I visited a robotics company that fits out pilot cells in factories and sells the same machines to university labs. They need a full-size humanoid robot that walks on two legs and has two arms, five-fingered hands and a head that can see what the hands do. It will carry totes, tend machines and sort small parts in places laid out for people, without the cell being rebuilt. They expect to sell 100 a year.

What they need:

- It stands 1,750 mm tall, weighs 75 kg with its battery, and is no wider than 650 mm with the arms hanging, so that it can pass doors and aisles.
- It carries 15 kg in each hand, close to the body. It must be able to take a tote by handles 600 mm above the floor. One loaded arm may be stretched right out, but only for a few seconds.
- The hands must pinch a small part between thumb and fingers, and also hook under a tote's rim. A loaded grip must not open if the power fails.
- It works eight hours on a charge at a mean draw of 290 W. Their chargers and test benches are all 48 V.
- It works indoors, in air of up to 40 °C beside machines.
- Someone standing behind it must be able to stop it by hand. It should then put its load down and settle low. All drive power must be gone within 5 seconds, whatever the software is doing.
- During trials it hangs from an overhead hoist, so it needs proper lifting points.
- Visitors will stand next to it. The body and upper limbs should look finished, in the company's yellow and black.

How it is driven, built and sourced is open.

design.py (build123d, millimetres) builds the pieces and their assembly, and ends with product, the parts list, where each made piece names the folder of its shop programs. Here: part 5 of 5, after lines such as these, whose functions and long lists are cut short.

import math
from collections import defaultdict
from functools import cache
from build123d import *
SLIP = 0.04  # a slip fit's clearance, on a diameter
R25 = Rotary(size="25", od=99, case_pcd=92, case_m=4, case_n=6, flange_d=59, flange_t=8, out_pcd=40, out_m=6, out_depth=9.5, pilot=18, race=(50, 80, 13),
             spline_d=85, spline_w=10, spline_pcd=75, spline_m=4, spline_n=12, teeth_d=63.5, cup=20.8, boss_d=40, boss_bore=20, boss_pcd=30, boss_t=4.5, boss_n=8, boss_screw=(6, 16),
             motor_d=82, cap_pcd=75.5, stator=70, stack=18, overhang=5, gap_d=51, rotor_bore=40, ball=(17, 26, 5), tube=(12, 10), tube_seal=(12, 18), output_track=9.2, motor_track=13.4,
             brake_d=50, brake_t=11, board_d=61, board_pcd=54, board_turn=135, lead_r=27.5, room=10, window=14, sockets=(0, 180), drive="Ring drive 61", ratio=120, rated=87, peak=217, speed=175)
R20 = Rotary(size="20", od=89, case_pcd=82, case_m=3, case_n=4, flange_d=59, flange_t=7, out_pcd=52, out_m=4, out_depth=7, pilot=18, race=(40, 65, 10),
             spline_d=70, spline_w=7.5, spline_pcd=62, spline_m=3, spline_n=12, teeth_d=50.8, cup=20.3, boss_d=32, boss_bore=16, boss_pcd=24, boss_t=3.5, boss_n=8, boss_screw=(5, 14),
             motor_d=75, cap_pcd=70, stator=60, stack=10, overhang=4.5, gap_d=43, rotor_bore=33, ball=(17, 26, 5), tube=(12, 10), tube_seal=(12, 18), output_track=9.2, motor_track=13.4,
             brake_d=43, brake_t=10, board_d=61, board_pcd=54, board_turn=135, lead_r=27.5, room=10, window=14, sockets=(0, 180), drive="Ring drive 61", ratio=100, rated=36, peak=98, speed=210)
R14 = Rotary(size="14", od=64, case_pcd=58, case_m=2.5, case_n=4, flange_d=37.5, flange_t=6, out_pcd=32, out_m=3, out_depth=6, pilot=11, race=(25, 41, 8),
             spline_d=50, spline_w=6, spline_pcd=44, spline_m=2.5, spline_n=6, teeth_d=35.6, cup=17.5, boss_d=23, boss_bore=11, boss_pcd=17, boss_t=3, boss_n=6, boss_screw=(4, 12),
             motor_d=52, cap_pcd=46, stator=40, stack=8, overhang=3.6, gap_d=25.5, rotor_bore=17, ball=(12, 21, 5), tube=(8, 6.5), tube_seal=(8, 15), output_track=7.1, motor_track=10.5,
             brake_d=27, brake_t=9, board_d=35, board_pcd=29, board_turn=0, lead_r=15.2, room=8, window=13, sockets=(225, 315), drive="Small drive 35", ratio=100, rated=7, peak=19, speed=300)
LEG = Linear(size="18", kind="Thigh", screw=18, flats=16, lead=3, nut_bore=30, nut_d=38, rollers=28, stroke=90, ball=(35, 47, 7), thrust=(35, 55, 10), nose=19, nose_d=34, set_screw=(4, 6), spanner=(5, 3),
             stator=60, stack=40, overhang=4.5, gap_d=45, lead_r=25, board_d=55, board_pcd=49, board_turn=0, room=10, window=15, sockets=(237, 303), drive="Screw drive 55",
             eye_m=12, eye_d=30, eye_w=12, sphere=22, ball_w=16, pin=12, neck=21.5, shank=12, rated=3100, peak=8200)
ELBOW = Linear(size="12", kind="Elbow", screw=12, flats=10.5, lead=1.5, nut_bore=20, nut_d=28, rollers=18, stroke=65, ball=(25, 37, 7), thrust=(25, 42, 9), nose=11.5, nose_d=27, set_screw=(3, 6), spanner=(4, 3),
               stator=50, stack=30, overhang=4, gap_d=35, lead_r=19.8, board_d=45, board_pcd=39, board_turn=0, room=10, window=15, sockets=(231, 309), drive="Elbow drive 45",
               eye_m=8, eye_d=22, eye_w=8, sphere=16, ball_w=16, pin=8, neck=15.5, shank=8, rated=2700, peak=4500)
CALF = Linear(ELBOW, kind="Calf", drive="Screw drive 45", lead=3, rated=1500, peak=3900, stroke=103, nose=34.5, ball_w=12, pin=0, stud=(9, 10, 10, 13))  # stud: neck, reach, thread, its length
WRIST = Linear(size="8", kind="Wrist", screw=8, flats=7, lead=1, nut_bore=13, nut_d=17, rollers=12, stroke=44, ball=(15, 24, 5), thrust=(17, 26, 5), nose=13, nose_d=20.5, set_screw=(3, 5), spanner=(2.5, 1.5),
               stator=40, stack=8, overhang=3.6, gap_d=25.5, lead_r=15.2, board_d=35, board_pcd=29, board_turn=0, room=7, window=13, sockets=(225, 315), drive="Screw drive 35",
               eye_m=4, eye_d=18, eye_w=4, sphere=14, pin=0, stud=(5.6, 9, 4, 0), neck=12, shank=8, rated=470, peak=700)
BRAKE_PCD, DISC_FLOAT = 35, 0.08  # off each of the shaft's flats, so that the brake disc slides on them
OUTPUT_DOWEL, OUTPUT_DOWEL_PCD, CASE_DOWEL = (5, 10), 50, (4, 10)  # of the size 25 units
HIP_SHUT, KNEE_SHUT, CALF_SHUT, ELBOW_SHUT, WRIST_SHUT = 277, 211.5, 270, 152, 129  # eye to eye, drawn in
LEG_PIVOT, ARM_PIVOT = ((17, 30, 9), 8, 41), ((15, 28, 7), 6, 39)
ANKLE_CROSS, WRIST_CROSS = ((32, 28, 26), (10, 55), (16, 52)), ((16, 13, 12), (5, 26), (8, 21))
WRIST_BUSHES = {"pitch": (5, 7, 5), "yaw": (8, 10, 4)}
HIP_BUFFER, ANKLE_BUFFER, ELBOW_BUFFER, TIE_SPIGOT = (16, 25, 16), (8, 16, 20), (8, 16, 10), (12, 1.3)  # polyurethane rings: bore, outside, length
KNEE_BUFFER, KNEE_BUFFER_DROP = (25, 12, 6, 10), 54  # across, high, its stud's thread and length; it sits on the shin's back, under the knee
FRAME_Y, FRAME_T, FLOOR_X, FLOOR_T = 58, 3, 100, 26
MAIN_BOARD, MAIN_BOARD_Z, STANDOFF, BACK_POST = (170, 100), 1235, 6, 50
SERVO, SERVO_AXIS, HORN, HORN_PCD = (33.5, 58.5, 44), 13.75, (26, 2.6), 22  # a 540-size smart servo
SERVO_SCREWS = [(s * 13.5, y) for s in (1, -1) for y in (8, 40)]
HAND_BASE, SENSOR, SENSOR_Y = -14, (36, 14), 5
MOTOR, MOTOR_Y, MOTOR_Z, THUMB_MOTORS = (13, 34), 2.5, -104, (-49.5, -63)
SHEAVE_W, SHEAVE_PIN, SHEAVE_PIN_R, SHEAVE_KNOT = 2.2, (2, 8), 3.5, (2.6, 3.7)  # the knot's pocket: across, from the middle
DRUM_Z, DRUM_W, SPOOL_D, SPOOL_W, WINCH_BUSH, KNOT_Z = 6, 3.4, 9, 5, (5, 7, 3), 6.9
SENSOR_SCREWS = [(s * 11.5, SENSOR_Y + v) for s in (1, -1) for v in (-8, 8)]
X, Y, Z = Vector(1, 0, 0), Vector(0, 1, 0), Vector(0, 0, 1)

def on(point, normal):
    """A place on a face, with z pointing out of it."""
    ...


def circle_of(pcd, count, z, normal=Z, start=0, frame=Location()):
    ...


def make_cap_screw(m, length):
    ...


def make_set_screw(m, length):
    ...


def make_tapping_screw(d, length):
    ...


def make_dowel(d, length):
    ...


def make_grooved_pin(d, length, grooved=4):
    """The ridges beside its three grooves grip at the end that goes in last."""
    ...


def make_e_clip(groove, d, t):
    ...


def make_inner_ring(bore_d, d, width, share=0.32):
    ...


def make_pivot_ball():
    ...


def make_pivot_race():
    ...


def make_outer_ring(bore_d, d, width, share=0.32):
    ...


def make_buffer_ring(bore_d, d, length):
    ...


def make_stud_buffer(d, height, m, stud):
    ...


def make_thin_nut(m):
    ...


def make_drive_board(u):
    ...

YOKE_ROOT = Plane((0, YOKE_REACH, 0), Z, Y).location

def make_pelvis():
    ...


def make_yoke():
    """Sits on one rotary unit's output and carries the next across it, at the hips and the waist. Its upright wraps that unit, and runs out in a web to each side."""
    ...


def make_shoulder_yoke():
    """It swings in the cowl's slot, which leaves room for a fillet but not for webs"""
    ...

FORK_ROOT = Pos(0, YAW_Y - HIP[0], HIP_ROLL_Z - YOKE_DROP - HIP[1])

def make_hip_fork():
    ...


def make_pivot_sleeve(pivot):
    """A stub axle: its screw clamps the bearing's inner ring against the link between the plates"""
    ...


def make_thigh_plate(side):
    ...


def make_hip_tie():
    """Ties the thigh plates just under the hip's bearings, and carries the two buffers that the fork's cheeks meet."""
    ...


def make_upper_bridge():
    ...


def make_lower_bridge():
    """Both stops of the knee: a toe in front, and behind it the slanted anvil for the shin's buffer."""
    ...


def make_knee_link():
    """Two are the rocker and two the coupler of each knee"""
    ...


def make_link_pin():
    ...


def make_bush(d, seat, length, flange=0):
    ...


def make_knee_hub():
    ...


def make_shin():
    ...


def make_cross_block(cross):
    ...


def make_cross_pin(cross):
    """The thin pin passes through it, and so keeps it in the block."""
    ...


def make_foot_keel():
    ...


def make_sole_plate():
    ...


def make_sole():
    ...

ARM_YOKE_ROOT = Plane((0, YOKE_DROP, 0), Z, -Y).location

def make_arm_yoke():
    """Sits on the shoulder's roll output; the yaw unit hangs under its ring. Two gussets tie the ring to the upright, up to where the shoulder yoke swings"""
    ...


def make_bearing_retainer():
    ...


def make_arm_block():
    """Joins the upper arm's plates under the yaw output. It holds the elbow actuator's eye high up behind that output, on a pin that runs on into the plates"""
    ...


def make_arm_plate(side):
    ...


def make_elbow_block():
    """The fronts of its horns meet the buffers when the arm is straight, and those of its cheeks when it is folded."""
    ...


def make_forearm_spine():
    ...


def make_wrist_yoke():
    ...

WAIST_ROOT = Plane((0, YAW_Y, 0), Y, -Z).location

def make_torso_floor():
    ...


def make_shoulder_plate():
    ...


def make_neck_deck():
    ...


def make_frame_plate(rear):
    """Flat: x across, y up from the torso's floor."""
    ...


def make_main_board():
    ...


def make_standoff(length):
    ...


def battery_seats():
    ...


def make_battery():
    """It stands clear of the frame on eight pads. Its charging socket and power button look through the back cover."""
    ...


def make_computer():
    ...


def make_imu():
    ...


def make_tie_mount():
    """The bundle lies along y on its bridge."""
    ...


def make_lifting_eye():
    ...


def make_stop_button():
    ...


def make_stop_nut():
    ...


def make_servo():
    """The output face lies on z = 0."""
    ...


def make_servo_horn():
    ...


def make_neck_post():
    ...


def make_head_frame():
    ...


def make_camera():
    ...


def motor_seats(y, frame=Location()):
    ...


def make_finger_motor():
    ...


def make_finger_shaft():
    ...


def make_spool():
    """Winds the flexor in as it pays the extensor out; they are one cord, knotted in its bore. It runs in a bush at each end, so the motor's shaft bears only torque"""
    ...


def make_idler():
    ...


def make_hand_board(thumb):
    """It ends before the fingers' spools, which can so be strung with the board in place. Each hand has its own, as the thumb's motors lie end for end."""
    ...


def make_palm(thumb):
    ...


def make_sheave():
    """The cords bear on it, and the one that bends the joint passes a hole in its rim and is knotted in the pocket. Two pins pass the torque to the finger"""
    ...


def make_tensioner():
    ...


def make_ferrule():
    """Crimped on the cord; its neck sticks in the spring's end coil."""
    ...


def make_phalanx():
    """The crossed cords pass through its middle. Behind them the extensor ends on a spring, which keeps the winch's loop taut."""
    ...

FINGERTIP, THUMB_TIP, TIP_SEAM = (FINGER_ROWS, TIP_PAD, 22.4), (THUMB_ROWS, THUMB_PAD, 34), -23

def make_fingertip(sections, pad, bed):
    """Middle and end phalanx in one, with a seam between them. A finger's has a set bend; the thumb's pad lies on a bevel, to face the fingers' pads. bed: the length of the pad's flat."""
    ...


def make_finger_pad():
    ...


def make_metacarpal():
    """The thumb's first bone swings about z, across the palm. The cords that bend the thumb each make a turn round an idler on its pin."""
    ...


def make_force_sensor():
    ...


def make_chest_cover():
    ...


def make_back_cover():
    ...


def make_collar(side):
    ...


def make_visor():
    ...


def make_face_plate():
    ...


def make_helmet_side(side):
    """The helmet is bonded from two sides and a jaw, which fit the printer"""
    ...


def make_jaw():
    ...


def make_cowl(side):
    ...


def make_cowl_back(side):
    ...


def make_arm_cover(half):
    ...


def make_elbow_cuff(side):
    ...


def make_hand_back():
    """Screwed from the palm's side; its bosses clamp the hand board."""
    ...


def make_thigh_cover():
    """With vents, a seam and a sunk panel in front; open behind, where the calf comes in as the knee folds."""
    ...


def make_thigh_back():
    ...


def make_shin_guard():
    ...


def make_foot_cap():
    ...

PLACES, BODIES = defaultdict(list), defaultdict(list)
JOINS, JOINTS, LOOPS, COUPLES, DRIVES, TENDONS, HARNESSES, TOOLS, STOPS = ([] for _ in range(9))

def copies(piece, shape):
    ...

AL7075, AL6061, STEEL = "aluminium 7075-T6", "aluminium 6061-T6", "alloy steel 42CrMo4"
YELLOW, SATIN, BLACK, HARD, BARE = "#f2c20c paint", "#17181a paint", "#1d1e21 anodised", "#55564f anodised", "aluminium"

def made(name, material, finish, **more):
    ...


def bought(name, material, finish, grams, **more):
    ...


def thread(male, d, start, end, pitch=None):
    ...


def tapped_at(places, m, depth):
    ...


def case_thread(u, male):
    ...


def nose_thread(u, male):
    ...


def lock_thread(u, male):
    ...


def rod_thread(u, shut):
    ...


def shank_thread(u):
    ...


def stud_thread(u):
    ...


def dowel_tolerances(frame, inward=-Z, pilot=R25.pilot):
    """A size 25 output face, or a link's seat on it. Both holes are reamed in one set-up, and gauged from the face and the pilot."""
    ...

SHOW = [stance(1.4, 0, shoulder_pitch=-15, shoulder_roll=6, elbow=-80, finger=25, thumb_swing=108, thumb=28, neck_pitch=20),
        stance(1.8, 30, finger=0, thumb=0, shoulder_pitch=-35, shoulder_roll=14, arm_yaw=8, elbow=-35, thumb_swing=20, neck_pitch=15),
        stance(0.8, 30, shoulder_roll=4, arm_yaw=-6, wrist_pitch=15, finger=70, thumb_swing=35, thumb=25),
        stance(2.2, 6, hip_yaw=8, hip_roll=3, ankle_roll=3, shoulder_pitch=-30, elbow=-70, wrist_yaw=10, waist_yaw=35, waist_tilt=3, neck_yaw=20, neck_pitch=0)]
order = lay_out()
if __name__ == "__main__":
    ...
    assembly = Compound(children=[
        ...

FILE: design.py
        *copies("Thin nut M12", make_thin_nut(12)),  # Thin nut M12
        *copies("Thin nut M8", make_thin_nut(8)),  # Thin nut M8
        *copies("Thin nut M4", make_thin_nut(4)),  # Thin nut M4
        *copies("Ring drive 61", make_drive_board(R25)),  # Ring drive 61
        *copies("Screw drive 55", make_drive_board(LEG)),  # Screw drive 55
        *copies("Screw drive 45", make_drive_board(CALF)),  # Screw drive 45
        *copies("Elbow drive 45", make_drive_board(ELBOW)),  # Elbow drive 45
        *copies("Screw drive 35", make_drive_board(WRIST)),  # Screw drive 35
        *copies("Small drive 35", make_drive_board(R14)),  # Small drive 35
        *copies("Bearing retainer", make_bearing_retainer()),  # Bearing retainer
        *copies("Pelvis", make_pelvis()),  # Pelvis
        *copies("Yoke", make_yoke()),  # Yoke
        *copies("Shoulder yoke", make_shoulder_yoke()),  # Shoulder yoke
        *copies("Hip fork", make_hip_fork()),  # Hip fork
        *copies("Pivot sleeve 17", make_pivot_sleeve(LEG_PIVOT)),  # Pivot sleeve 17
        *copies("Pivot sleeve 15", make_pivot_sleeve(ARM_PIVOT)),  # Pivot sleeve 15
        *copies("Thigh plate left", make_thigh_plate(1)),  # Thigh plate left
        *copies("Thigh plate right", make_thigh_plate(-1)),  # Thigh plate right
        *copies("Upper bridge", make_upper_bridge()),  # Upper bridge
        *copies("Hip tie", make_hip_tie()),  # Hip tie
        *copies("Lower bridge", make_lower_bridge()),  # Lower bridge
        *copies("Knee link", make_knee_link()),  # Knee link
        *copies("Link pin", make_link_pin()),  # Link pin
        *copies("Knee hub", make_knee_hub()),  # Knee hub
        *copies("Shin", make_shin()),  # Shin
        *copies("Ankle cross block", make_cross_block(ANKLE_CROSS)),  # Ankle cross block
        *copies("Ankle cross pin", make_cross_pin(ANKLE_CROSS)),  # Ankle cross pin
        *copies("Wrist cross block", make_cross_block(WRIST_CROSS)),  # Wrist cross block
        *copies("Wrist cross pin", make_cross_pin(WRIST_CROSS)),  # Wrist cross pin
        *copies("Foot keel", make_foot_keel()),  # Foot keel
        *copies("Sole plate", make_sole_plate()),  # Sole plate
        *copies("Sole", make_sole()),  # Sole
        *copies("Arm yoke", make_arm_yoke()),  # Arm yoke
        *copies("Arm block", make_arm_block()),  # Arm block
        *copies("Arm plate left", make_arm_plate(1)),  # Arm plate left
        *copies("Arm plate right", make_arm_plate(-1)),  # Arm plate right
        *copies("Elbow block", make_elbow_block()),  # Elbow block
        *copies("Forearm spine", make_forearm_spine()),  # Forearm spine
        *copies("Wrist yoke", make_wrist_yoke()),  # Wrist yoke
        *copies("Torso floor", make_torso_floor()),  # Torso floor
        *copies("Shoulder plate", make_shoulder_plate()),  # Shoulder plate
        *copies("Neck deck", make_neck_deck()),  # Neck deck
        *copies("Front frame plate", make_frame_plate(False)),  # Front frame plate
        *copies("Rear frame plate", make_frame_plate(True)),  # Rear frame plate
        *copies("Neck post", make_neck_post()),  # Neck post
        *copies("Main board", make_main_board()),  # Main board
        *copies("Hand board", make_hand_board(1)),  # Hand board
        *copies("Hand board left", make_hand_board(-1)),  # Hand board left
        *copies("Finger pad", make_finger_pad()),  # Finger pad
        *copies("Chest cover", make_chest_cover()),  # Chest cover
        *copies("Back cover", make_back_cover()),  # Back cover
        *copies("Arm cover", make_arm_cover(-1)),  # Arm cover
        *copies("Arm back", make_arm_cover(1)),  # Arm back
        *copies("Thigh back", make_thigh_back()),  # Thigh back
        *copies("Thigh cover", make_thigh_cover()),  # Thigh cover
        *copies("Shin guard", make_shin_guard()),  # Shin guard
        *copies("Foot cap", make_foot_cap()),  # Foot cap
        *copies("Head frame", make_head_frame()),  # Head frame
        *copies("Palm left", make_palm(-1)),  # Palm left
        *copies("Palm right", make_palm(1)),  # Palm right
        *copies("Phalanx", make_phalanx()),  # Phalanx
        *copies("Fingertip", make_fingertip(*FINGERTIP)),  # Fingertip
        *copies("Thumb tip", make_fingertip(*THUMB_TIP)),  # Thumb tip
        *copies("Metacarpal", make_metacarpal()),  # Metacarpal
        *copies("Hand back", make_hand_back()),  # Hand back
        *copies("Collar left", make_collar(1)),  # Collar left
        *copies("Collar right", make_collar(-1)),  # Collar right
        *copies("Visor", make_visor()),  # Visor
        *copies("Face plate", make_face_plate()),  # Face plate
        *copies("Helmet left", make_helmet_side(1)),  # Helmet left
        *copies("Helmet right", make_helmet_side(-1)),  # Helmet right
        *copies("Jaw", make_jaw()),  # Jaw
        *copies("Cowl left", make_cowl(1)),  # Cowl left
        *copies("Cowl right", make_cowl(-1)),  # Cowl right
        *copies("Cowl back left", make_cowl_back(1)),  # Cowl back left
        *copies("Cowl back right", make_cowl_back(-1)),  # Cowl back right
        *copies("Elbow cuff left", make_elbow_cuff(1)),  # Elbow cuff left
        *copies("Elbow cuff right", make_elbow_cuff(-1)),  # Elbow cuff right
        *copies("Pivot bearing 17 outer ring", make_pivot_race()),  # Pivot bearing 17 outer ring
        *copies("Pivot bearing 17 inner ring", make_pivot_ball()),  # Pivot bearing 17 inner ring
        *copies("Pivot bearing 15 outer ring", make_outer_ring(*ARM_PIVOT[0])),  # Pivot bearing 15 outer ring
        *copies("Pivot bearing 15 inner ring", make_inner_ring(*ARM_PIVOT[0])),  # Pivot bearing 15 inner ring
        *copies("Link bush", make_bush(12, 14, 6)),  # Link bush
        *copies("Lever bush", make_bush(12, 14, 30)),  # Lever bush
        *copies("Hip buffer", make_buffer_ring(*HIP_BUFFER)),  # Hip buffer
        *copies("Ankle buffer", make_buffer_ring(*ANKLE_BUFFER)),  # Ankle buffer
        *copies("Elbow buffer", make_buffer_ring(*ELBOW_BUFFER)),  # Elbow buffer
        *copies("Knee buffer", make_stud_buffer(*KNEE_BUFFER)),  # Knee buffer
        *copies("Pitch bush", make_bush(10, 12, 12, 18)),  # Pitch bush
        *copies("Roll bush", make_bush(16, 18, 12, 24)),  # Roll bush
        *copies("Wrist pitch bush", make_bush(*WRIST_BUSHES["pitch"])),  # Wrist pitch bush
        *copies("Wrist yaw bush", make_bush(*WRIST_BUSHES["yaw"])),  # Wrist yaw bush
        *copies("Set screw M3x5", make_set_screw(3, 5)),  # Set screw M3x5
        *copies("Set screw M3x6", make_set_screw(3, 6)),  # Set screw M3x6
        *copies("Set screw M4x6", make_set_screw(4, 6)),  # Set screw M4x6
        *copies("Spool", make_spool()),  # Spool
        *copies("Cord idler", make_idler()),  # Cord idler
        *copies("Finger sheave", make_sheave()),  # Finger sheave
        *copies("Cord spring", make_tensioner()),  # Cord spring
        *copies("Cord ferrule", make_ferrule()),  # Cord ferrule
        *copies("Winch bush", make_bush(*WINCH_BUSH)),  # Winch bush
        *copies("E-clip 9", make_e_clip(9, 18.5, 1.1)),  # E-clip 9
        *copies("Battery", make_battery()),  # Battery
        *copies("Computer", make_computer()),  # Computer
        *copies("Inertial sensor", make_imu()),  # Inertial sensor
        *copies("Depth camera", make_camera()),  # Depth camera
        *copies("Force sensor", make_force_sensor()),  # Force sensor
        *copies("Neck servo", make_servo()),  # Neck servo
        *copies("Neck servo horn", make_servo_horn()),  # Neck servo horn
        *copies("Finger motor", make_finger_motor()),  # Finger motor
        *copies("Finger motor shaft", make_finger_shaft()),  # Finger motor shaft
        *copies("Board standoff", make_standoff(STANDOFF)),  # Board standoff
        *copies("Cover standoff", make_standoff(BACK_POST)),  # Cover standoff
        *copies("Lifting eye", make_lifting_eye()),  # Lifting eye
        *copies("Stop button", make_stop_button()),  # Stop button
        *copies("Stop button nut", make_stop_nut()),  # Stop button nut
        *copies("Tie mount", make_tie_mount()),  # Tie mount
        *copies("Finger pin", make_grooved_pin(3, 18)),  # Finger pin
        *copies("Thumb pin", make_grooved_pin(3, 28)),  # Thumb pin
        *copies("Guide pin", make_grooved_pin(3, 14)),  # Guide pin
        *copies("Sheave pin", make_grooved_pin(*SHEAVE_PIN, 2.8)),  # Sheave pin
        *copies("Knuckle pin", make_grooved_pin(3, 40)),  # Knuckle pin
        *copies("Screw M2x4", make_cap_screw(2, 4)),  # Screw M2x4
        *copies("Screw M2x6", make_cap_screw(2, 6)),  # Screw M2x6
        *copies("Tapping screw 2.2x6.5", make_tapping_screw(2.2, 6.5)),  # Tapping screw 2.2x6.5
        *copies("Tapping screw 2.2x20", make_tapping_screw(2.2, 20)),  # Tapping screw 2.2x20
        *copies("Screw M2.5x6", make_cap_screw(2.5, 6)),  # Screw M2.5x6
        *copies("Screw M2.5x8", make_cap_screw(2.5, 8)),  # Screw M2.5x8
        *copies("Screw M2.5x10", make_cap_screw(2.5, 10)),  # Screw M2.5x10
        *copies("Tapping screw 2.9x9.5", make_tapping_screw(2.9, 9.5)),  # Tapping screw 2.9x9.5
        *copies("Tapping screw 2.9x32", make_tapping_screw(2.9, 32)),  # Tapping screw 2.9x32
        *copies("Screw M3x6", make_cap_screw(3, 6)),  # Screw M3x6
        *copies("Screw M3x8", make_cap_screw(3, 8)),  # Screw M3x8
        *copies("Screw M3x10", make_cap_screw(3, 10)),  # Screw M3x10
        *copies("Screw M3x12", make_cap_screw(3, 12)),  # Screw M3x12
        *copies("Screw M3x20", make_cap_screw(3, 20)),  # Screw M3x20
        *copies("Screw M4x10", make_cap_screw(4, 10)),  # Screw M4x10
        *copies("Screw M4x12", make_cap_screw(4, 12)),  # Screw M4x12
        *copies("Screw M4x14", make_cap_screw(4, 14)),  # Screw M4x14
        *copies("Screw M4x16", make_cap_screw(4, 16)),  # Screw M4x16
        *copies("Screw M4x30", make_cap_screw(4, 30)),  # Screw M4x30
        *copies("Dowel 4x10", make_dowel(*CASE_DOWEL)),  # Dowel 4x10
        *copies("Tapping screw 4.8x16", make_tapping_screw(4.8, 16)),  # Tapping screw 4.8x16
        *copies("Screw M5x12", make_cap_screw(5, 12)),  # Screw M5x12
        *copies("Screw M5x14", make_cap_screw(5, 14)),  # Screw M5x14
        *copies("Dowel 5x10", make_dowel(*OUTPUT_DOWEL)),  # Dowel 5x10
        *copies("Dowel 5x26", make_dowel(*WRIST_CROSS[1])),  # Dowel 5x26
        *copies("Screw M6x14", make_cap_screw(6, 14)),  # Screw M6x14
        *copies("Screw M6x16", make_cap_screw(6, 16)),  # Screw M6x16
        *copies("Screw M8x20", make_cap_screw(8, 20)),  # Screw M8x20
        *copies("Dowel 8x70", make_dowel(8, 70)),  # Dowel 8x70
        *copies("Dowel 8x18", make_dowel(8, 18)),  # Dowel 8x18
        *copies("Dowel 8x55", make_dowel(8, 55)),  # Dowel 8x55
        *copies("Dowel 8x90", make_dowel(8, 90)),  # Dowel 8x90
        *copies("Dowel 10x55", make_dowel(10, 55)),  # Dowel 10x55
        *copies("Dowel 12x80", make_dowel(12, 80)),  # Dowel 12x80
        *copies("Dowel 12x90", make_dowel(12, 90)),  # Dowel 12x90
    ])

    product = {
        "name": "Kepler Forerunner K2 humanoid robot",
        "yearly": 100,
        "pieces": {
            "Gear housing 25": made("Gear housing 25", AL7075, BLACK),
            "Output flange 25": made("Output flange 25", AL7075, BARE),
            "Cable tube 25": made("Cable tube 25", AL6061, HARD),
            "Motor housing 25": made("Motor housing 25", AL6061, BLACK),
            "Rotor shaft 25": made("Rotor shaft 25", AL7075, HARD),
            "Rear plate 25": made("Rear plate 25", AL6061, BLACK),
            "Rotary cap 25": made("Rotary cap 25", AL6061, BLACK),
            "Race clamp 25": made("Race clamp 25", AL7075, BARE),
            "Outer shim 25": bought("shim ring 76 x 79.8 x 0.2, graded to 0.32 in steps of 0.02", "spring steel", "bright steel", 0.7),
            "Inner shim 25": bought("shim ring 50 x 55 x 0.2, graded to 0.32 in steps of 0.02", "spring steel", "bright steel", 0.65),
            "O-ring 25": bought("O-ring 85.5 x 1, NBR 70", "rubber NBR", "black rubber", 0.26),
            "Circular spline 25": bought("strain wave reducer, high-torque short cup component set 25, large bore, 120 to 1, 87 N m", "cast iron", "grey steel", 215),
            "Flexspline 25": bought("strain wave reducer, high-torque short cup component set 25, large bore, 120 to 1, 87 N m", "alloy steel", "bright steel", 90),
            "Wave generator 25": bought("strain wave reducer, high-torque short cup component set 25, large bore, 120 to 1, 87 N m", "bearing steel", "bright steel", 115),
            "Stator 25": bought("frameless torque motor 70 x 18, bore 40, 1.25 N m, 48 V, solder pins", "laminated silicon steel", "copper", 272),
            "Rotor 25": bought("frameless torque motor 70 x 18, bore 40, 1.25 N m, 48 V, solder pins", "steel ring with neodymium magnets", "nickel", 105),
            "Brake 25": bought("slim spring-applied electromagnetic brake 1.3 N m, coil 48 V 6 W, solder pins", "steel", "blackened steel", 115, threads=tapped_at(circle_of(BRAKE_PCD, 2, R25.brake_t), 2.5, 6)),
            "Brake disc 25": bought("slim spring-applied electromagnetic brake 1.3 N m, coil 48 V 6 W, solder pins", "steel", "grey steel", 12),
            "Gear housing 20": made("Gear housing 20", AL7075, BLACK),
            "Output flange 20": made("Output flange 20", AL7075, BARE),
            "Cable tube 20": made("Cable tube 20", AL6061, HARD),
            "Motor housing 20": made("Motor housing 20", AL6061, BLACK),
            "Rotor shaft 20": made("Rotor shaft 20", AL7075, HARD),
            "Rear plate 20": made("Rear plate 20", AL6061, BLACK),
            "Rotary cap 20": made("Rotary cap 20", AL6061, BLACK),
            "Race clamp 20": made("Race clamp 20", AL7075, BARE),
            "Outer shim 20": bought("shim ring 61 x 64.8 x 0.2, graded to 0.32 in steps of 0.02", "spring steel", "bright steel", 0.55),
            "Inner shim 20": bought("shim ring 40 x 45 x 0.2, graded to 0.32 in steps of 0.02", "spring steel", "bright steel", 0.5),
            "O-ring 20": bought("O-ring 70.5 x 1, NBR 70", "rubber NBR", "black rubber", 0.21),
            "Circular spline 20": bought("strain wave reducer, high-torque short cup component set 20, large bore, 100 to 1, 52 N m", "cast iron", "grey steel", 130),
            "Flexspline 20": bought("strain wave reducer, high-torque short cup component set 20, large bore, 100 to 1, 52 N m", "alloy steel", "bright steel", 56),
            "Wave generator 20": bought("strain wave reducer, high-torque short cup component set 20, large bore, 100 to 1, 52 N m", "bearing steel", "bright steel", 80),
            "Stator 20": bought("frameless torque motor 60 x 10, bore 33, 0.5 N m, 48 V, solder pins", "laminated silicon steel", "copper", 139),
            "Rotor 20": bought("frameless torque motor 60 x 10, bore 33, 0.5 N m, 48 V, solder pins", "steel ring with neodymium magnets", "nickel", 50),
            "Brake 20": bought("slim spring-applied electromagnetic brake 0.6 N m, coil 48 V 6 W, solder pins", "steel", "blackened steel", 72, threads=tapped_at(circle_of(BRAKE_PCD, 2, R20.brake_t), 2.5, 6)),
            "Brake disc 20": bought("slim spring-applied electromagnetic brake 0.6 N m, coil 48 V 6 W, solder pins", "steel", "grey steel", 8),
            "Gear housing 14": made("Gear housing 14", AL7075, BLACK),
            "Output flange 14": made("Output flange 14", AL7075, BARE),
            "Cable tube 14": made("Cable tube 14", AL6061, HARD),
            "Motor housing 14": made("Motor housing 14", AL6061, BLACK),
            "Rotor shaft 14": made("Rotor shaft 14", AL7075, HARD),
            "Rear plate 14": made("Rear plate 14", AL6061, BLACK),
            "Rotary cap 14": made("Rotary cap 14", AL6061, BLACK),
            "Race clamp 14": made("Race clamp 14", AL7075, BARE),
            "Outer shim 14": bought("shim ring 37 x 40.8 x 0.2, graded to 0.32 in steps of 0.02", "spring steel", "bright steel", 0.35),
            "Inner shim 14": bought("shim ring 25 x 30 x 0.2, graded to 0.32 in steps of 0.02", "spring steel", "bright steel", 0.34),
            "O-ring 14": bought("O-ring 50.5 x 1, NBR 70", "rubber NBR", "black rubber", 0.15),
            "Circular spline 14": bought("strain wave reducer, high-torque short cup component set 14, large bore, 100 to 1, 10 N m", "cast iron", "grey steel", 45),
            "Flexspline 14": bought("strain wave reducer, high-torque short cup component set 14, large bore, 100 to 1, 10 N m", "alloy steel", "bright steel", 20),
            "Wave generator 14": bought("strain wave reducer, high-torque short cup component set 14, large bore, 100 to 1, 10 N m", "bearing steel", "bright steel", 25),
            "Stator 14": bought("frameless torque motor 40 x 8, bore 17, 0.1 N m, 48 V, solder pins", "laminated silicon steel", "copper", 60),
            "Rotor 14": bought("frameless torque motor 40 x 8, bore 17, 0.1 N m, 48 V, solder pins", "steel ring with neodymium magnets", "nickel", 20),
            "Brake 14": bought("slim spring-applied electromagnetic brake 0.12 N m, coil 48 V 6 W, solder pins", "steel", "blackened steel", 22),
            "Brake disc 14": bought("slim spring-applied electromagnetic brake 0.12 N m, coil 48 V 6 W, solder pins", "steel", "grey steel", 3),
            "Crossed roller 50 outer ring": bought("crossed roller bearing 50 x 80 x 13, sealed, 20.9 kN", "bearing steel", "ground steel", 157),
            "Crossed roller 50 inner ring": bought("crossed roller bearing 50 x 80 x 13, sealed, 20.9 kN", "bearing steel", "ground steel", 113),
            "Crossed roller 40 outer ring": bought("crossed roller bearing 40 x 65 x 10, sealed, 10.6 kN", "bearing steel", "ground steel", 85),
            "Crossed roller 40 inner ring": bought("crossed roller bearing 40 x 65 x 10, sealed, 10.6 kN", "bearing steel", "ground steel", 60),
            "Crossed roller 25 outer ring": bought("crossed roller bearing 25 x 41 x 8, sealed, 3.83 kN", "bearing steel", "ground steel", 28),
            "Crossed roller 25 inner ring": bought("crossed roller bearing 25 x 41 x 8, sealed, 3.83 kN", "bearing steel", "ground steel", 20),
            "Rotor bearing 17 outer ring": {"bought": "BEARING 6803"},
            "Rotor bearing 17 inner ring": {"bought": "BEARING 6803"},
            "Rotor bearing 12 outer ring": {"bought": "BEARING 6801"},
            "Rotor bearing 12 inner ring": {"bought": "BEARING 6801"},
            "Shaft seal 17": bought("low-friction lip seal 17 x 23 x 3, NBR on a steel ring", "rubber NBR", "black rubber", 1.3),
            "Shaft seal 12": bought("low-friction lip seal 12 x 18 x 3, NBR on a steel ring", "rubber NBR", "black rubber", 1),
            "Shaft seal 8": bought("low-friction lip seal 8 x 15 x 3, NBR on a steel ring", "rubber NBR", "black rubber", 0.9),
            "Thrust bearing 35 outer ring": bought("angular contact ball bearing 71907 AC, 35 x 55 x 10, matched for pairs, 13 kN", "bearing steel", "ground steel", 47),
            "Thrust bearing 35 inner ring": bought("angular contact ball bearing 71907 AC, 35 x 55 x 10, matched for pairs, 13 kN", "bearing steel", "ground steel", 28),
            "Thrust bearing 25 outer ring": bought("angular contact ball bearing 71905 AC, 25 x 42 x 9, matched for pairs, 7.4 kN", "bearing steel", "ground steel", 27),
            "Thrust bearing 25 inner ring": bought("angular contact ball bearing 71905 AC, 25 x 42 x 9, matched for pairs, 7.4 kN", "bearing steel", "ground steel", 15),
            "Thrust bearing 17 outer ring": bought("angular contact ball bearing 71803 AC, 17 x 26 x 5, matched for pairs, 2.5 kN", "bearing steel", "ground steel", 5),
            "Thrust bearing 17 inner ring": bought("angular contact ball bearing 71803 AC, 17 x 26 x 5, matched for pairs, 2.5 kN", "bearing steel", "ground steel", 3),
            "Tail bearing 35 outer ring": bought("deep groove ball bearing 6807, 35 x 47 x 7", "bearing steel", "ground steel", 18),
            "Tail bearing 35 inner ring": bought("deep groove ball bearing 6807, 35 x 47 x 7", "bearing steel", "ground steel", 11),
            "Tail bearing 25 outer ring": {"bought": "BEARING 6805"},
            "Tail bearing 25 inner ring": {"bought": "BEARING 6805"},
            "Tail bearing 15 outer ring": {"bought": "BEARING 6802"},
            "Tail bearing 15 inner ring": {"bought": "BEARING 6802"},
            "Lock ring 18": bought("slim slotted bearing lock ring M35 x 1", "steel", "blackened steel", 22, threads=lock_thread(LEG, False)),
            "Lock ring 12": bought("slim slotted bearing lock ring M25 x 1", "steel", "blackened steel", 13, threads=lock_thread(ELBOW, False)),
            "Lock ring 8": bought("slim slotted bearing lock ring M17 x 1", "steel", "blackened steel", 4, threads=lock_thread(WRIST, False)),
            "Motor encoder ring 17": bought("magnetic encoder ring 29.2 on a screening steel cup, bore 17", "bonded neodymium on steel", "dark grey plastic", 4.4),
            "Motor encoder ring 12": bought("magnetic encoder ring 23.4 on a screening steel cup, bore 12", "bonded neodymium on steel", "dark grey plastic", 3.4),
            "Output encoder ring 12": bought("magnetic encoder ring 12 x 20.8 x 1.1", "bonded neodymium on steel", "dark grey plastic", 1.7),
            "Output encoder ring 8": bought("magnetic encoder ring 8 x 16.6 x 1.1", "bonded neodymium on steel", "dark grey plastic", 1.2),
            "Edge bush 12": bought("nylon edge bush for a 10 mm bore", "pa6", "black plastic", 0.17),
            "Edge bush 8": bought("nylon edge bush for a 6.5 mm bore", "pa6", "black plastic", 0.1),
            "Encoder magnet": bought("diametral encoder magnet 10 x 2.5", "samarium cobalt", "nickel", 1.6),
            "Bearing carrier 18": made("Bearing carrier 18", AL7075, BARE),
            "Eye cap 18": made("Eye cap 18", AL7075, BLACK, threads=[case_thread(LEG, True)]),
            "Wiper 18": made("Wiper 18", "felt", "dark grey felt"),
            "Screw stator 18": bought("frameless torque motor 60 x 40, bore 38, 1.8 N m, 48 V, solder pins sleeved in polyimide up to the board", "laminated silicon steel", "copper", 370),
            "Screw rotor 18": bought("frameless torque motor 60 x 40, bore 38, 1.8 N m, 48 V, solder pins sleeved in polyimide up to the board", "steel ring with neodymium magnets", "nickel", 120),
            "Bearing carrier 12": made("Bearing carrier 12", AL7075, BARE),
            "Eye cap 12": made("Eye cap 12", AL7075, BLACK, threads=[case_thread(ELBOW, True)]),
            "Wiper 12": made("Wiper 12", "felt", "dark grey felt"),
            "Screw stator 12": bought("frameless torque motor 50 x 30, bore 28, 0.85 N m, 48 V, solder pins sleeved in polyimide up to the board", "laminated silicon steel", "copper", 225),
            "Screw rotor 12": bought("frameless torque motor 50 x 30, bore 28, 0.85 N m, 48 V, solder pins sleeved in polyimide up to the board", "steel ring with neodymium magnets", "nickel", 68),
            "Bearing carrier 8": made("Bearing carrier 8", AL7075, BARE),
            "Eye cap 8": made("Eye cap 8", AL7075, BLACK, threads=[case_thread(WRIST, True)]),
            "Wiper 8": made("Wiper 8", "felt", "dark grey felt"),
            "Screw stator 8": bought("frameless torque motor 40 x 8, bore 17, 0.1 N m, short pins, 48 V, solder pins sleeved in polyimide up to the board", "laminated silicon steel", "copper", 60),
            "Screw rotor 8": bought("frameless torque motor 40 x 8, bore 17, 0.1 N m, short pins, 48 V, solder pins sleeved in polyimide up to the board", "steel ring with neodymium magnets", "nickel", 20),
            "Thigh screw housing": made("Thigh screw housing", AL7075, BLACK, threads=[case_thread(LEG, False), nose_thread(LEG, False)]),
            "Thigh screw nose": made("Thigh screw nose", AL7075, BLACK, threads=[nose_thread(LEG, True)]),
            "Thigh guide bush": made("Thigh guide bush", "acetal (POM)", "black plastic"),
            "Elbow screw housing": made("Elbow screw housing", AL7075, BLACK, threads=[case_thread(ELBOW, False), nose_thread(ELBOW, False)]),
            "Elbow screw nose": made("Elbow screw nose", AL7075, BLACK, threads=[nose_thread(ELBOW, True)]),
            "Elbow guide bush": made("Elbow guide bush", "acetal (POM)", "black plastic"),
            "Calf screw housing": made("Calf screw housing", AL7075, BLACK, threads=[case_thread(CALF, False), nose_thread(CALF, False)]),
            "Calf screw nose": made("Calf screw nose", AL7075, BLACK, threads=[nose_thread(CALF, True)]),
            "Calf guide bush": made("Calf guide bush", "acetal (POM)", "black plastic"),
            "Wrist screw housing": made("Wrist screw housing", AL7075, BLACK, threads=[case_thread(WRIST, False), nose_thread(WRIST, False)]),
            "Wrist screw nose": made("Wrist screw nose", AL7075, BLACK, threads=[nose_thread(WRIST, True)]),
            "Wrist guide bush": made("Wrist guide bush", "acetal (POM)", "black plastic"),
            "Hip roller nut": bought("inverted planetary roller screw 18 x 3, stroke 90, long rod", "bearing steel", "ground steel", 393, threads=lock_thread(LEG, True)),
            "Hip roller screw": bought("inverted planetary roller screw 18 x 3, stroke 90, long rod", "bearing steel", "chrome", 400, threads=rod_thread(LEG, HIP_SHUT)),
            "Knee roller nut": bought("inverted planetary roller screw 18 x 3, stroke 90", "bearing steel", "ground steel", 393, threads=lock_thread(LEG, True)),
            "Knee roller screw": bought("inverted planetary roller screw 18 x 3, stroke 90", "bearing steel", "chrome", 299, threads=rod_thread(LEG, KNEE_SHUT)),
            "Elbow roller nut": bought("inverted planetary roller screw 12 x 1.5, stroke 65", "bearing steel", "ground steel", 180, threads=lock_thread(ELBOW, True)),
            "Elbow roller screw": bought("inverted planetary roller screw 12 x 1.5, stroke 65", "bearing steel", "chrome", 94, threads=rod_thread(ELBOW, ELBOW_SHUT)),
            "Calf roller nut": bought("inverted planetary roller screw 12 x 3, stroke 103", "bearing steel", "ground steel", 270, threads=lock_thread(CALF, True)),
            "Calf roller screw": bought("inverted planetary roller screw 12 x 3, stroke 103", "bearing steel", "chrome", 175, threads=rod_thread(CALF, CALF_SHUT)),
            "Wrist roller nut": bought("inverted planetary roller screw 8 x 1, stroke 44", "bearing steel", "ground steel", 45, threads=lock_thread(WRIST, True)),
            "Wrist roller screw": bought("inverted planetary roller screw 8 x 1, stroke 44", "bearing steel", "chrome", 28, threads=rod_thread(WRIST, WRIST_SHUT)),
            "Rod end M12": bought("rod end M12, male, short shank, bore 12, 19 kN", "alloy steel", "bright steel", 50, threads=shank_thread(LEG)),
            "Rod end M12 ball": bought("rod end M12, male, short shank, bore 12, 19 kN", "bearing steel", "chrome", 25),
            "Rod end M8": bought("rod end M8, male, short shank, wide ball, bore 8, 10 kN", "alloy steel", "bright steel", 18, threads=shank_thread(ELBOW)),
            "Rod end M8 ball": bought("rod end M8, male, short shank, wide ball, bore 8, 10 kN", "bearing steel", "chrome", 10),
            "Ball joint M8": bought("rod end M8 with ball stud M10, tilts 25 degrees, 8 kN", "alloy steel", "bright steel", 18, threads=shank_thread(CALF)),
            "Ball joint M8 ball": bought("rod end M8 with ball stud M10, tilts 25 degrees, 8 kN", "bearing steel", "chrome", 30, threads=[stud_thread(CALF)]),
            "Ball joint M4": bought("rod end M4 with wide-angle ball, bore 4, tilts 48 degrees, 2.5 kN", "alloy steel", "bright steel", 5, threads=shank_thread(WRIST)),
            "Ball joint M4 ball": bought("rod end M4 with wide-angle ball, bore 4, tilts 48 degrees, 2.5 kN", "bearing steel", "chrome", 12),
            "Thin nut M12": {"bought": "ISO4035 M12"},
            "Thin nut M8": {"bought": "ISO4035 M8"},
            "Thin nut M4": {"bought": "ISO4035 M4"},
            "Ring drive 61": made("Ring drive 61", "FR4", "green plastic"),
            "Screw drive 55": made("Screw drive 55", "FR4", "green plastic"),
            "Screw drive 45": made("Screw drive 45", "FR4", "green plastic"),
            "Elbow drive 45": made("Elbow drive 45", "FR4", "green plastic"),
            "Screw drive 35": made("Screw drive 35", "FR4", "green plastic"),
            "Small drive 35": made("Small drive 35", "FR4", "green plastic"),
            "Bearing retainer": made("Bearing retainer", AL7075, BLACK),
            "Pelvis": made("Pelvis", AL7075, BLACK),
            "Yoke": made("Yoke", AL7075, BLACK),
            "Shoulder yoke": made("Shoulder yoke", AL7075, BLACK),
            "Hip fork": made("Hip fork", AL7075, BLACK),
            "Pivot sleeve 17": made("Pivot sleeve 17", STEEL, "blackened steel"),
            "Pivot sleeve 15": made("Pivot sleeve 15", STEEL, "blackened steel"),
            "Thigh plate left": made("Thigh plate left", AL7075, BLACK),
            "Thigh plate right": made("Thigh plate right", AL7075, BLACK),
            "Upper bridge": made("Upper bridge", AL7075, BLACK),
            "Hip tie": made("Hip tie", AL7075, BLACK),
            "Lower bridge": made("Lower bridge", AL7075, BLACK),
            "Knee link": made("Knee link", AL7075, BLACK),
            "Link pin": made("Link pin", STEEL, "blackened steel"),
            "Knee hub": made("Knee hub", AL7075, BARE),
            "Shin": made("Shin", AL7075, YELLOW),
            "Ankle cross block": made("Ankle cross block", AL7075, BLACK),
            "Ankle cross pin": made("Ankle cross pin", STEEL, "blackened steel"),
            "Wrist cross block": made("Wrist cross block", "phosphor bronze", "bronze"),
            "Wrist cross pin": made("Wrist cross pin", STEEL, "blackened steel"),
            "Foot keel": made("Foot keel", AL7075, BLACK),
            "Sole plate": made("Sole plate", AL6061, BLACK),
            "Sole": made("Sole", "rubber", "black rubber"),
            "Arm yoke": made("Arm yoke", AL7075, BLACK),
            "Arm block": made("Arm block", AL7075, BLACK),
            "Arm plate left": made("Arm plate left", AL7075, YELLOW),
            "Arm plate right": made("Arm plate right", AL7075, YELLOW),
            "Elbow block": made("Elbow block", AL7075, BLACK),
            "Forearm spine": made("Forearm spine", AL7075, YELLOW),
            "Wrist yoke": made("Wrist yoke", AL7075, BARE),
            "Torso floor": made("Torso floor", AL7075, BLACK),
            "Shoulder plate": made("Shoulder plate", AL7075, BLACK),
            "Neck deck": made("Neck deck", AL7075, BLACK),
            "Front frame plate": made("Front frame plate", AL6061, BLACK),
            "Rear frame plate": made("Rear frame plate", AL6061, BLACK),
            "Neck post": made("Neck post", AL6061, BLACK),
            "Main board": made("Main board", "FR4", "green plastic"),
            "Hand board": made("Hand board", "FR4", "green plastic"),
            "Hand board left": made("Hand board left", "FR4", "green plastic"),
            "Finger pad": made("Finger pad", "rubber", "black rubber"),
            "Chest cover": made("Chest cover", "PC-ABS", YELLOW),
            "Back cover": made("Back cover", "PC-ABS", YELLOW),
            "Arm cover": made("Arm cover", "PA12", YELLOW),
            "Arm back": made("Arm back", "PA12", YELLOW),
            "Thigh back": made("Thigh back", "PA12", YELLOW),
            "Thigh cover": made("Thigh cover", "PC-ABS", YELLOW),
            "Shin guard": made("Shin guard", "PC-ABS", YELLOW),
            "Foot cap": made("Foot cap", "PA12", SATIN),
            "Head frame": made("Head frame", "PA12", SATIN),
            "Palm left": made("Palm left", "PA12", SATIN),
            "Palm right": made("Palm right", "PA12", SATIN),
            "Phalanx": made("Phalanx", "PA12", SATIN),
            "Fingertip": made("Fingertip", "PA12", SATIN),
            "Thumb tip": made("Thumb tip", "PA12", SATIN),
            "Metacarpal": made("Metacarpal", "PA12", SATIN),
            "Hand back": made("Hand back", "PA12", YELLOW),
            "Collar left": made("Collar left", "PA12", SATIN),
            "Collar right": made("Collar right", "PA12", SATIN),
            "Visor": made("Visor", "PA12", "#08080a gloss paint"),
            "Face plate": made("Face plate", "PA12", SATIN),
            "Helmet left": made("Helmet left", "PA12", YELLOW),
            "Helmet right": made("Helmet right", "PA12", YELLOW),
            "Jaw": made("Jaw", "PA12", YELLOW),
            "Cowl left": made("Cowl left", "PA12", YELLOW),
            "Cowl right": made("Cowl right", "PA12", YELLOW),
            "Cowl back left": made("Cowl back left", "PA12", YELLOW),
            "Cowl back right": made("Cowl back right", "PA12", YELLOW),
            "Elbow cuff left": made("Elbow cuff left", "PA12", YELLOW),
            "Elbow cuff right": made("Elbow cuff right", "PA12", YELLOW),
            "Pivot bearing 17 outer ring": bought("spherical plain bearing GE 17 UK-2RS, PTFE-lined, sealed, 17 x 30 x 14, 48 kN", "bearing steel", "ground steel", 17),

            "Pivot bearing 17 inner ring": bought("spherical plain bearing GE 17 UK-2RS, PTFE-lined, sealed, 17 x 30 x 14, 48 kN", "bearing steel", "chrome", 22),
            "Pivot bearing 15 outer ring": bought("sealed full-complement ball bearing 6902 2RS MAX, 15 x 28 x 7, 3.4 kN static", "bearing steel", "ground steel", 12),
            "Pivot bearing 15 inner ring": bought("sealed full-complement ball bearing 6902 2RS MAX, 15 x 28 x 7, 3.4 kN static", "bearing steel", "ground steel", 6),
            "Link bush": bought("PTFE-lined wrapped bush 12 x 14 x 6", "steel", "bronze", 2),
            "Lever bush": bought("PTFE-lined wrapped bush 12 x 14 x 30", "steel", "bronze", 9),
            "Hip buffer": bought("polyurethane buffer ring 16 x 25 x 16, 90 Shore A", "polyurethane rubber", "black rubber", 5.6),
            "Ankle buffer": bought("polyurethane buffer ring 8 x 16 x 20, 90 Shore A", "polyurethane rubber", "black rubber", 3.6),
            "Elbow buffer": bought("polyurethane buffer ring 8 x 16 x 10, 90 Shore A", "polyurethane rubber", "black rubber", 1.8),
            "Knee buffer": bought("polyurethane stop buffer 25 x 12, 90 Shore A, stud M6 x 10", "polyurethane rubber", "black rubber", 14, threads=[thread(True, KNEE_BUFFER[2], Z * 0, -Z * KNEE_BUFFER[3])]),
            "Pitch bush": bought("PTFE-lined flanged bush 10 x 12 x 12", "steel", "bronze", 4),
            "Roll bush": bought("PTFE-lined flanged bush 16 x 18 x 12", "steel", "bronze", 6),
            "Wrist pitch bush": bought("PTFE-lined wrapped bush 5 x 7 x 5", "steel", "bronze", 0.7),
            "Wrist yaw bush": bought("PTFE-lined wrapped bush 8 x 10 x 4", "steel", "bronze", 0.85),
            "Set screw M3x5": {"bought": "ISO4026 M3x5"},
            "Set screw M3x6": {"bought": "ISO4026 M3x6"},
            "Set screw M4x6": {"bought": "ISO4026 M4x6"},
            "Spool": made("Spool", STEEL, "blackened steel"),
            "Cord idler": made("Cord idler", "phosphor bronze", "bronze"),
            "Finger sheave": made("Finger sheave", "phosphor bronze", "bronze"),
            "Cord spring": made("Cord spring", "spring steel", "bright steel"),
            "Cord ferrule": bought("crimp stop with neck for 1 mm cord, 3 x 4", "copper", "copper", 0.17),
            "Winch bush": bought("PTFE-lined wrapped bush 5 x 7 x 3", "steel", "bronze", 0.4),
            "E-clip 9": {"bought": "DIN6799 9"},
            "Battery": bought("lithium-ion battery 13S 48 V 48.5 Ah, 2.33 kWh, with protection, thermistors, 25 A slow fuse, power button and charging socket", "lithium cells in an aluminium case", "dark grey paint", 11500, threads=tapped_at(battery_seats(), 5, 10)),
            "Computer": bought("embedded computer 100 TOPS, 12 V 25 W, with two fans, radio, loudspeaker and terminated CAN", "aluminium", "#1d1e21 anodised", 420),
            "Inertial sensor": bought("inertial sensor, CAN with terminator, 9 to 60 V, AWG20 supply leads", "aluminium", "#1d1e21 anodised", 25),
            "Depth camera": bought("stereo depth camera with microphone array, USB-C, 5 V 2 W", "aluminium", "#2a2210 plastic", 70, threads=tapped_at([on((s * 15, 0, 0), Y) for s in (1, -1)], 3, 6)),
            "Force sensor": bought("six-axis force sensor 36 x 14, 500 N, 20 N m, 3.3 V serial", "aluminium", "#1d1e21 anodised", 45, threads=tapped_at([Pos(x, y - SENSOR_Y, SENSOR[1]) for x, y in SENSOR_SCREWS], 3, 6)),
            "Neck servo": bought("smart servo, 540 size, 12 V, 10 N m stall, RS-485", "aluminium", "black plastic", 155, threads=tapped_at([on((x, y, -SERVO[2]), -Z) for x, y in SERVO_SCREWS], 2.5, 5)),
            "Neck servo horn": bought("smart servo, 540 size, 12 V, 10 N m stall, RS-485", "aluminium", "aluminium", 10, threads=tapped_at(circle_of(HORN_PCD, 4, HORN[1], start=45), 2.5, 2.5)),
            "Finger motor": bought("coreless gear motor 13 x 34, 12 V, 0.5 N m, 1 N m peak, 50 rpm, with a two-way backstop that holds 1.2 N m, encoder and solder pins", "steel", "steel", 24, threads=tapped_at(motor_seats(MOTOR[0] / 2), 2, 3.5)),
            "Finger motor shaft": bought("coreless gear motor 13 x 34, 12 V, 0.5 N m, 1 N m peak, 50 rpm, with a two-way backstop that holds 1.2 N m, encoder and solder pins", "steel", "bright steel", 0.65),
            "Board standoff": bought("hexagon standoff M3 x 6 with a 3 mm stud", "brass", "nickel", 1.2, threads=[thread(True, 3, Z * 0, -Z * FRAME_T), *tapped_at([Pos(0, 0, STANDOFF)], 3, 5)]),
            "Cover standoff": bought("hexagon standoff M3 x 50 with a 3 mm stud", "brass", "nickel", 10, threads=[thread(True, 3, Z * 0, -Z * FRAME_T), *tapped_at([Pos(0, 0, BACK_POST)], 3, 8)]),
            "Lifting eye": bought("lifting eye bolt M8, slim ring, stainless, 140 kg", "stainless steel", "chrome", 42, threads=[thread(True, 8, Z * 0, -Z * 10)]),
            "Stop button": bought("mushroom stop button 16 mm, low head, twist release, two break contacts", "pa6", "red plastic", 16, threads=[thread(True, 16, -Z, -Z * 9, 1)]),
            "Stop button nut": bought("mushroom stop button 16 mm, low head, twist release, two break contacts", "pa6", "grey plastic", 1.5, threads=[thread(False, 16, Z * 0, Z * 4, 1)]),
            "Tie mount": bought("self-adhesive cable tie mount 12 x 12", "pa6", "black plastic", 0.25),
            "Finger pin": bought("grooved pin 3 x 18, grooved at one end", "steel", "bright steel", 1.0),
            "Thumb pin": bought("grooved pin 3 x 28, grooved at one end", "steel", "bright steel", 1.55),
            "Guide pin": bought("grooved pin 3 x 14, grooved at one end", "steel", "bright steel", 0.8),
            "Sheave pin": bought("grooved pin 2 x 8, grooved at one end", "steel", "bright steel", 0.2),
            "Knuckle pin": bought("grooved pin 3 x 40, grooved at one end", "steel", "bright steel", 2.2),
            "Screw M2x4": {"bought": "ISO4762 M2x4"},
            "Screw M2x6": {"bought": "ISO4762 M2x6"},
            "Tapping screw 2.2x6.5": {"bought": "TAPPING 2.2x6.5"},
            "Tapping screw 2.2x20": {"bought": "TAPPING 2.2x20"},
            "Screw M2.5x6": {"bought": "ISO4762 M2.5x6"},
            "Screw M2.5x8": {"bought": "ISO4762 M2.5x8"},
            "Screw M2.5x10": {"bought": "ISO4762 M2.5x10"},
            "Tapping screw 2.9x9.5": {"bought": "TAPPING 2.9x9.5"},
            "Tapping screw 2.9x32": {"bought": "TAPPING 2.9x32"},
            "Screw M3x6": {"bought": "ISO4762 M3x6"},
            "Screw M3x8": {"bought": "ISO4762 M3x8"},
            "Screw M3x10": {"bought": "ISO4762 M3x10"},
            "Screw M3x12": {"bought": "ISO4762 M3x12"},
            "Screw M3x20": {"bought": "ISO4762 M3x20"},
            "Screw M4x10": {"bought": "ISO4762 M4x10"},
            "Screw M4x12": {"bought": "ISO4762 M4x12"},
            "Screw M4x14": {"bought": "ISO4762 M4x14"},
            "Screw M4x16": {"bought": "ISO4762 M4x16"},
            "Screw M4x30": {"bought": "ISO4762 M4x30"},
            "Dowel 4x10": bought("hardened dowel pin 4 m6 x 10, steel, ISO 8734", "hardened steel, 60 HRC", "ground steel", 0.98),
            "Tapping screw 4.8x16": {"bought": "TAPPING 4.8x16"},
            "Screw M5x12": {"bought": "ISO4762 M5x12"},
            "Screw M5x14": {"bought": "ISO4762 M5x14"},
            "Dowel 5x10": bought("hardened dowel pin 5 m6 x 10, steel, ISO 8734", "hardened steel, 60 HRC", "ground steel", 1.53),
            "Dowel 5x26": bought("hardened dowel pin 5 m6 x 26, steel, ISO 8734", "hardened steel, 60 HRC", "ground steel", 4),
            "Screw M6x14": {"bought": "ISO4762 M6x14"},
            "Screw M6x16": {"bought": "ISO4762 M6x16"},
            "Screw M8x20": {"bought": "ISO4762 M8x20"},
            "Dowel 8x70": {"bought": "ISO2338 8x70"},
            "Dowel 8x18": {"bought": "ISO2338 8x18"},
            "Dowel 8x55": {"bought": "ISO2338 8x55"},
            "Dowel 8x90": {"bought": "ISO2338 8x90"},
            "Dowel 10x55": {"bought": "ISO2338 10x55"},
            "Dowel 12x80": {"bought": "ISO2338 12x80"},
            "Dowel 12x90": {"bought": "ISO2338 12x90"},
        },
        "bodies": BODIES, "joins": JOINS, "joints": JOINTS, "stops": STOPS, "loops": LOOPS, "couples": COUPLES, "drives": DRIVES, "tools": TOOLS,
        # Rails. BATTERY: 13S pack, 39 to 54.6 V, 20 A without end, through its own power button and 25 A slow fuse, by XT60 to the main board's J1.
        #   The main board reads its voltage, and the robot crouches before the pack's protection opens.
        #   DRIVES: BATTERY behind two soft-start switches in series, in five 48 V branches, each with a slow fuse and a CAN pair: J2 and J3 legs, 10 A; J4 waist, 5 A; J5 and J6 arms, 8 A.
        #   Every link behind an 8 or 10 A fuse has two 5 A contacts and two AWG20 wires a pole; none behind the waist's is under AWG20.
        #   The elbow's drive has a 2 A fuse for the smaller plugs and wires of the forearm; its outlet is a JST PH like theirs, which cannot be mixed up with the six-way Micro-Fit of its feed.
        #   The drives limit a branch, and the battery, to twice its fuse for half a second; the higher phase currents stay on their boards.
        #   12 V 5 A: the main board's converter, ahead of the switches; 3 A fuses to the computer with its two fans (J7) and, through a switch that follows DRIVES, to the neck servos (J8, RS-485).
        #   12 V 5 A: each hand board's converter, for its finger motors (2.4 A rated, 4.8 A peak). 3.3 V: made on every board, for its logic and sensors.
        # CAN FD: three lines run through the main board, with 120 ohms at their ends: foot to foot (a solder bridge on each inner calf's drive), hand to hand, and computer to inertial sensor.
        # Each actuator's motor, and a rotary one's brake, are soldered into its own drive board, which carries the chips that read its encoder rings;
        # a screw's chip counts 46 turns without power, and the longest count is the wrist's 44. The chains:
        #   leg: "leg feed" to hip yaw; from there "hip roll" to hip roll, and "hip" to the knee, "thigh" to hip pitch, "knee" and "calf link" to the ankle pair;
        #   waist: "waist feed" to waist yaw, "waist" to waist tilt, "inertial sensor" to the sensor on the pelvis;
        #   arm: "arm feed" to shoulder pitch, "shoulder" to roll, "arm yoke" to yaw, "upper arm" to the elbow, "elbow" to forearm roll, "forearm" and "wrist link" to the wrist pair,
        #   "wrist" to the hand board, which has six H-bridges and encoder inputs for the finger motors soldered into it, and "force sensor".
        # "neck feed" and "neck" reach the servos, "camera" joins camera and computer. "stop button" carries an enable for each switch: pressed or cut,
        # the robot sets down its load and crouches, and after 3 s a timer that no program can hold drops DRIVES and the neck, and the brakes close.
        # The roller screws have no brake and can be driven back: without power the robot rests in that crouch on the buffers of hips, knees and ankles, or is hung by its lifting eyes.
        # If power fails while it stands, each back-driven motor feeds its own drive through the bridge's diodes, and the drive brakes it on its windings.
        # Forces at rods and feet are read from the motors' currents, and a finger's is set by its motor's voltage, with no load cells
        "cables": TENDONS,
        "harnesses": HARNESSES,
        "order": order,
        "tolerances": {"Output flange 25": dowel_tolerances(Location(), Z, R25.pilot - SLIP), "Arm yoke": dowel_tolerances(ARM_YOKE_ROOT), "Yoke": dowel_tolerances(YOKE_ROOT),
                       "Shoulder yoke": dowel_tolerances(YOKE_ROOT), "Hip fork": dowel_tolerances(FORK_ROOT), "Torso floor": dowel_tolerances(WAIST_ROOT)},
        "balances": True,
        "show": SHOW,
        "spec": {"size": [None, None, 1750], "grams": 75000, "volts": 48, "watts": 290, "run_hours": 8},
    }
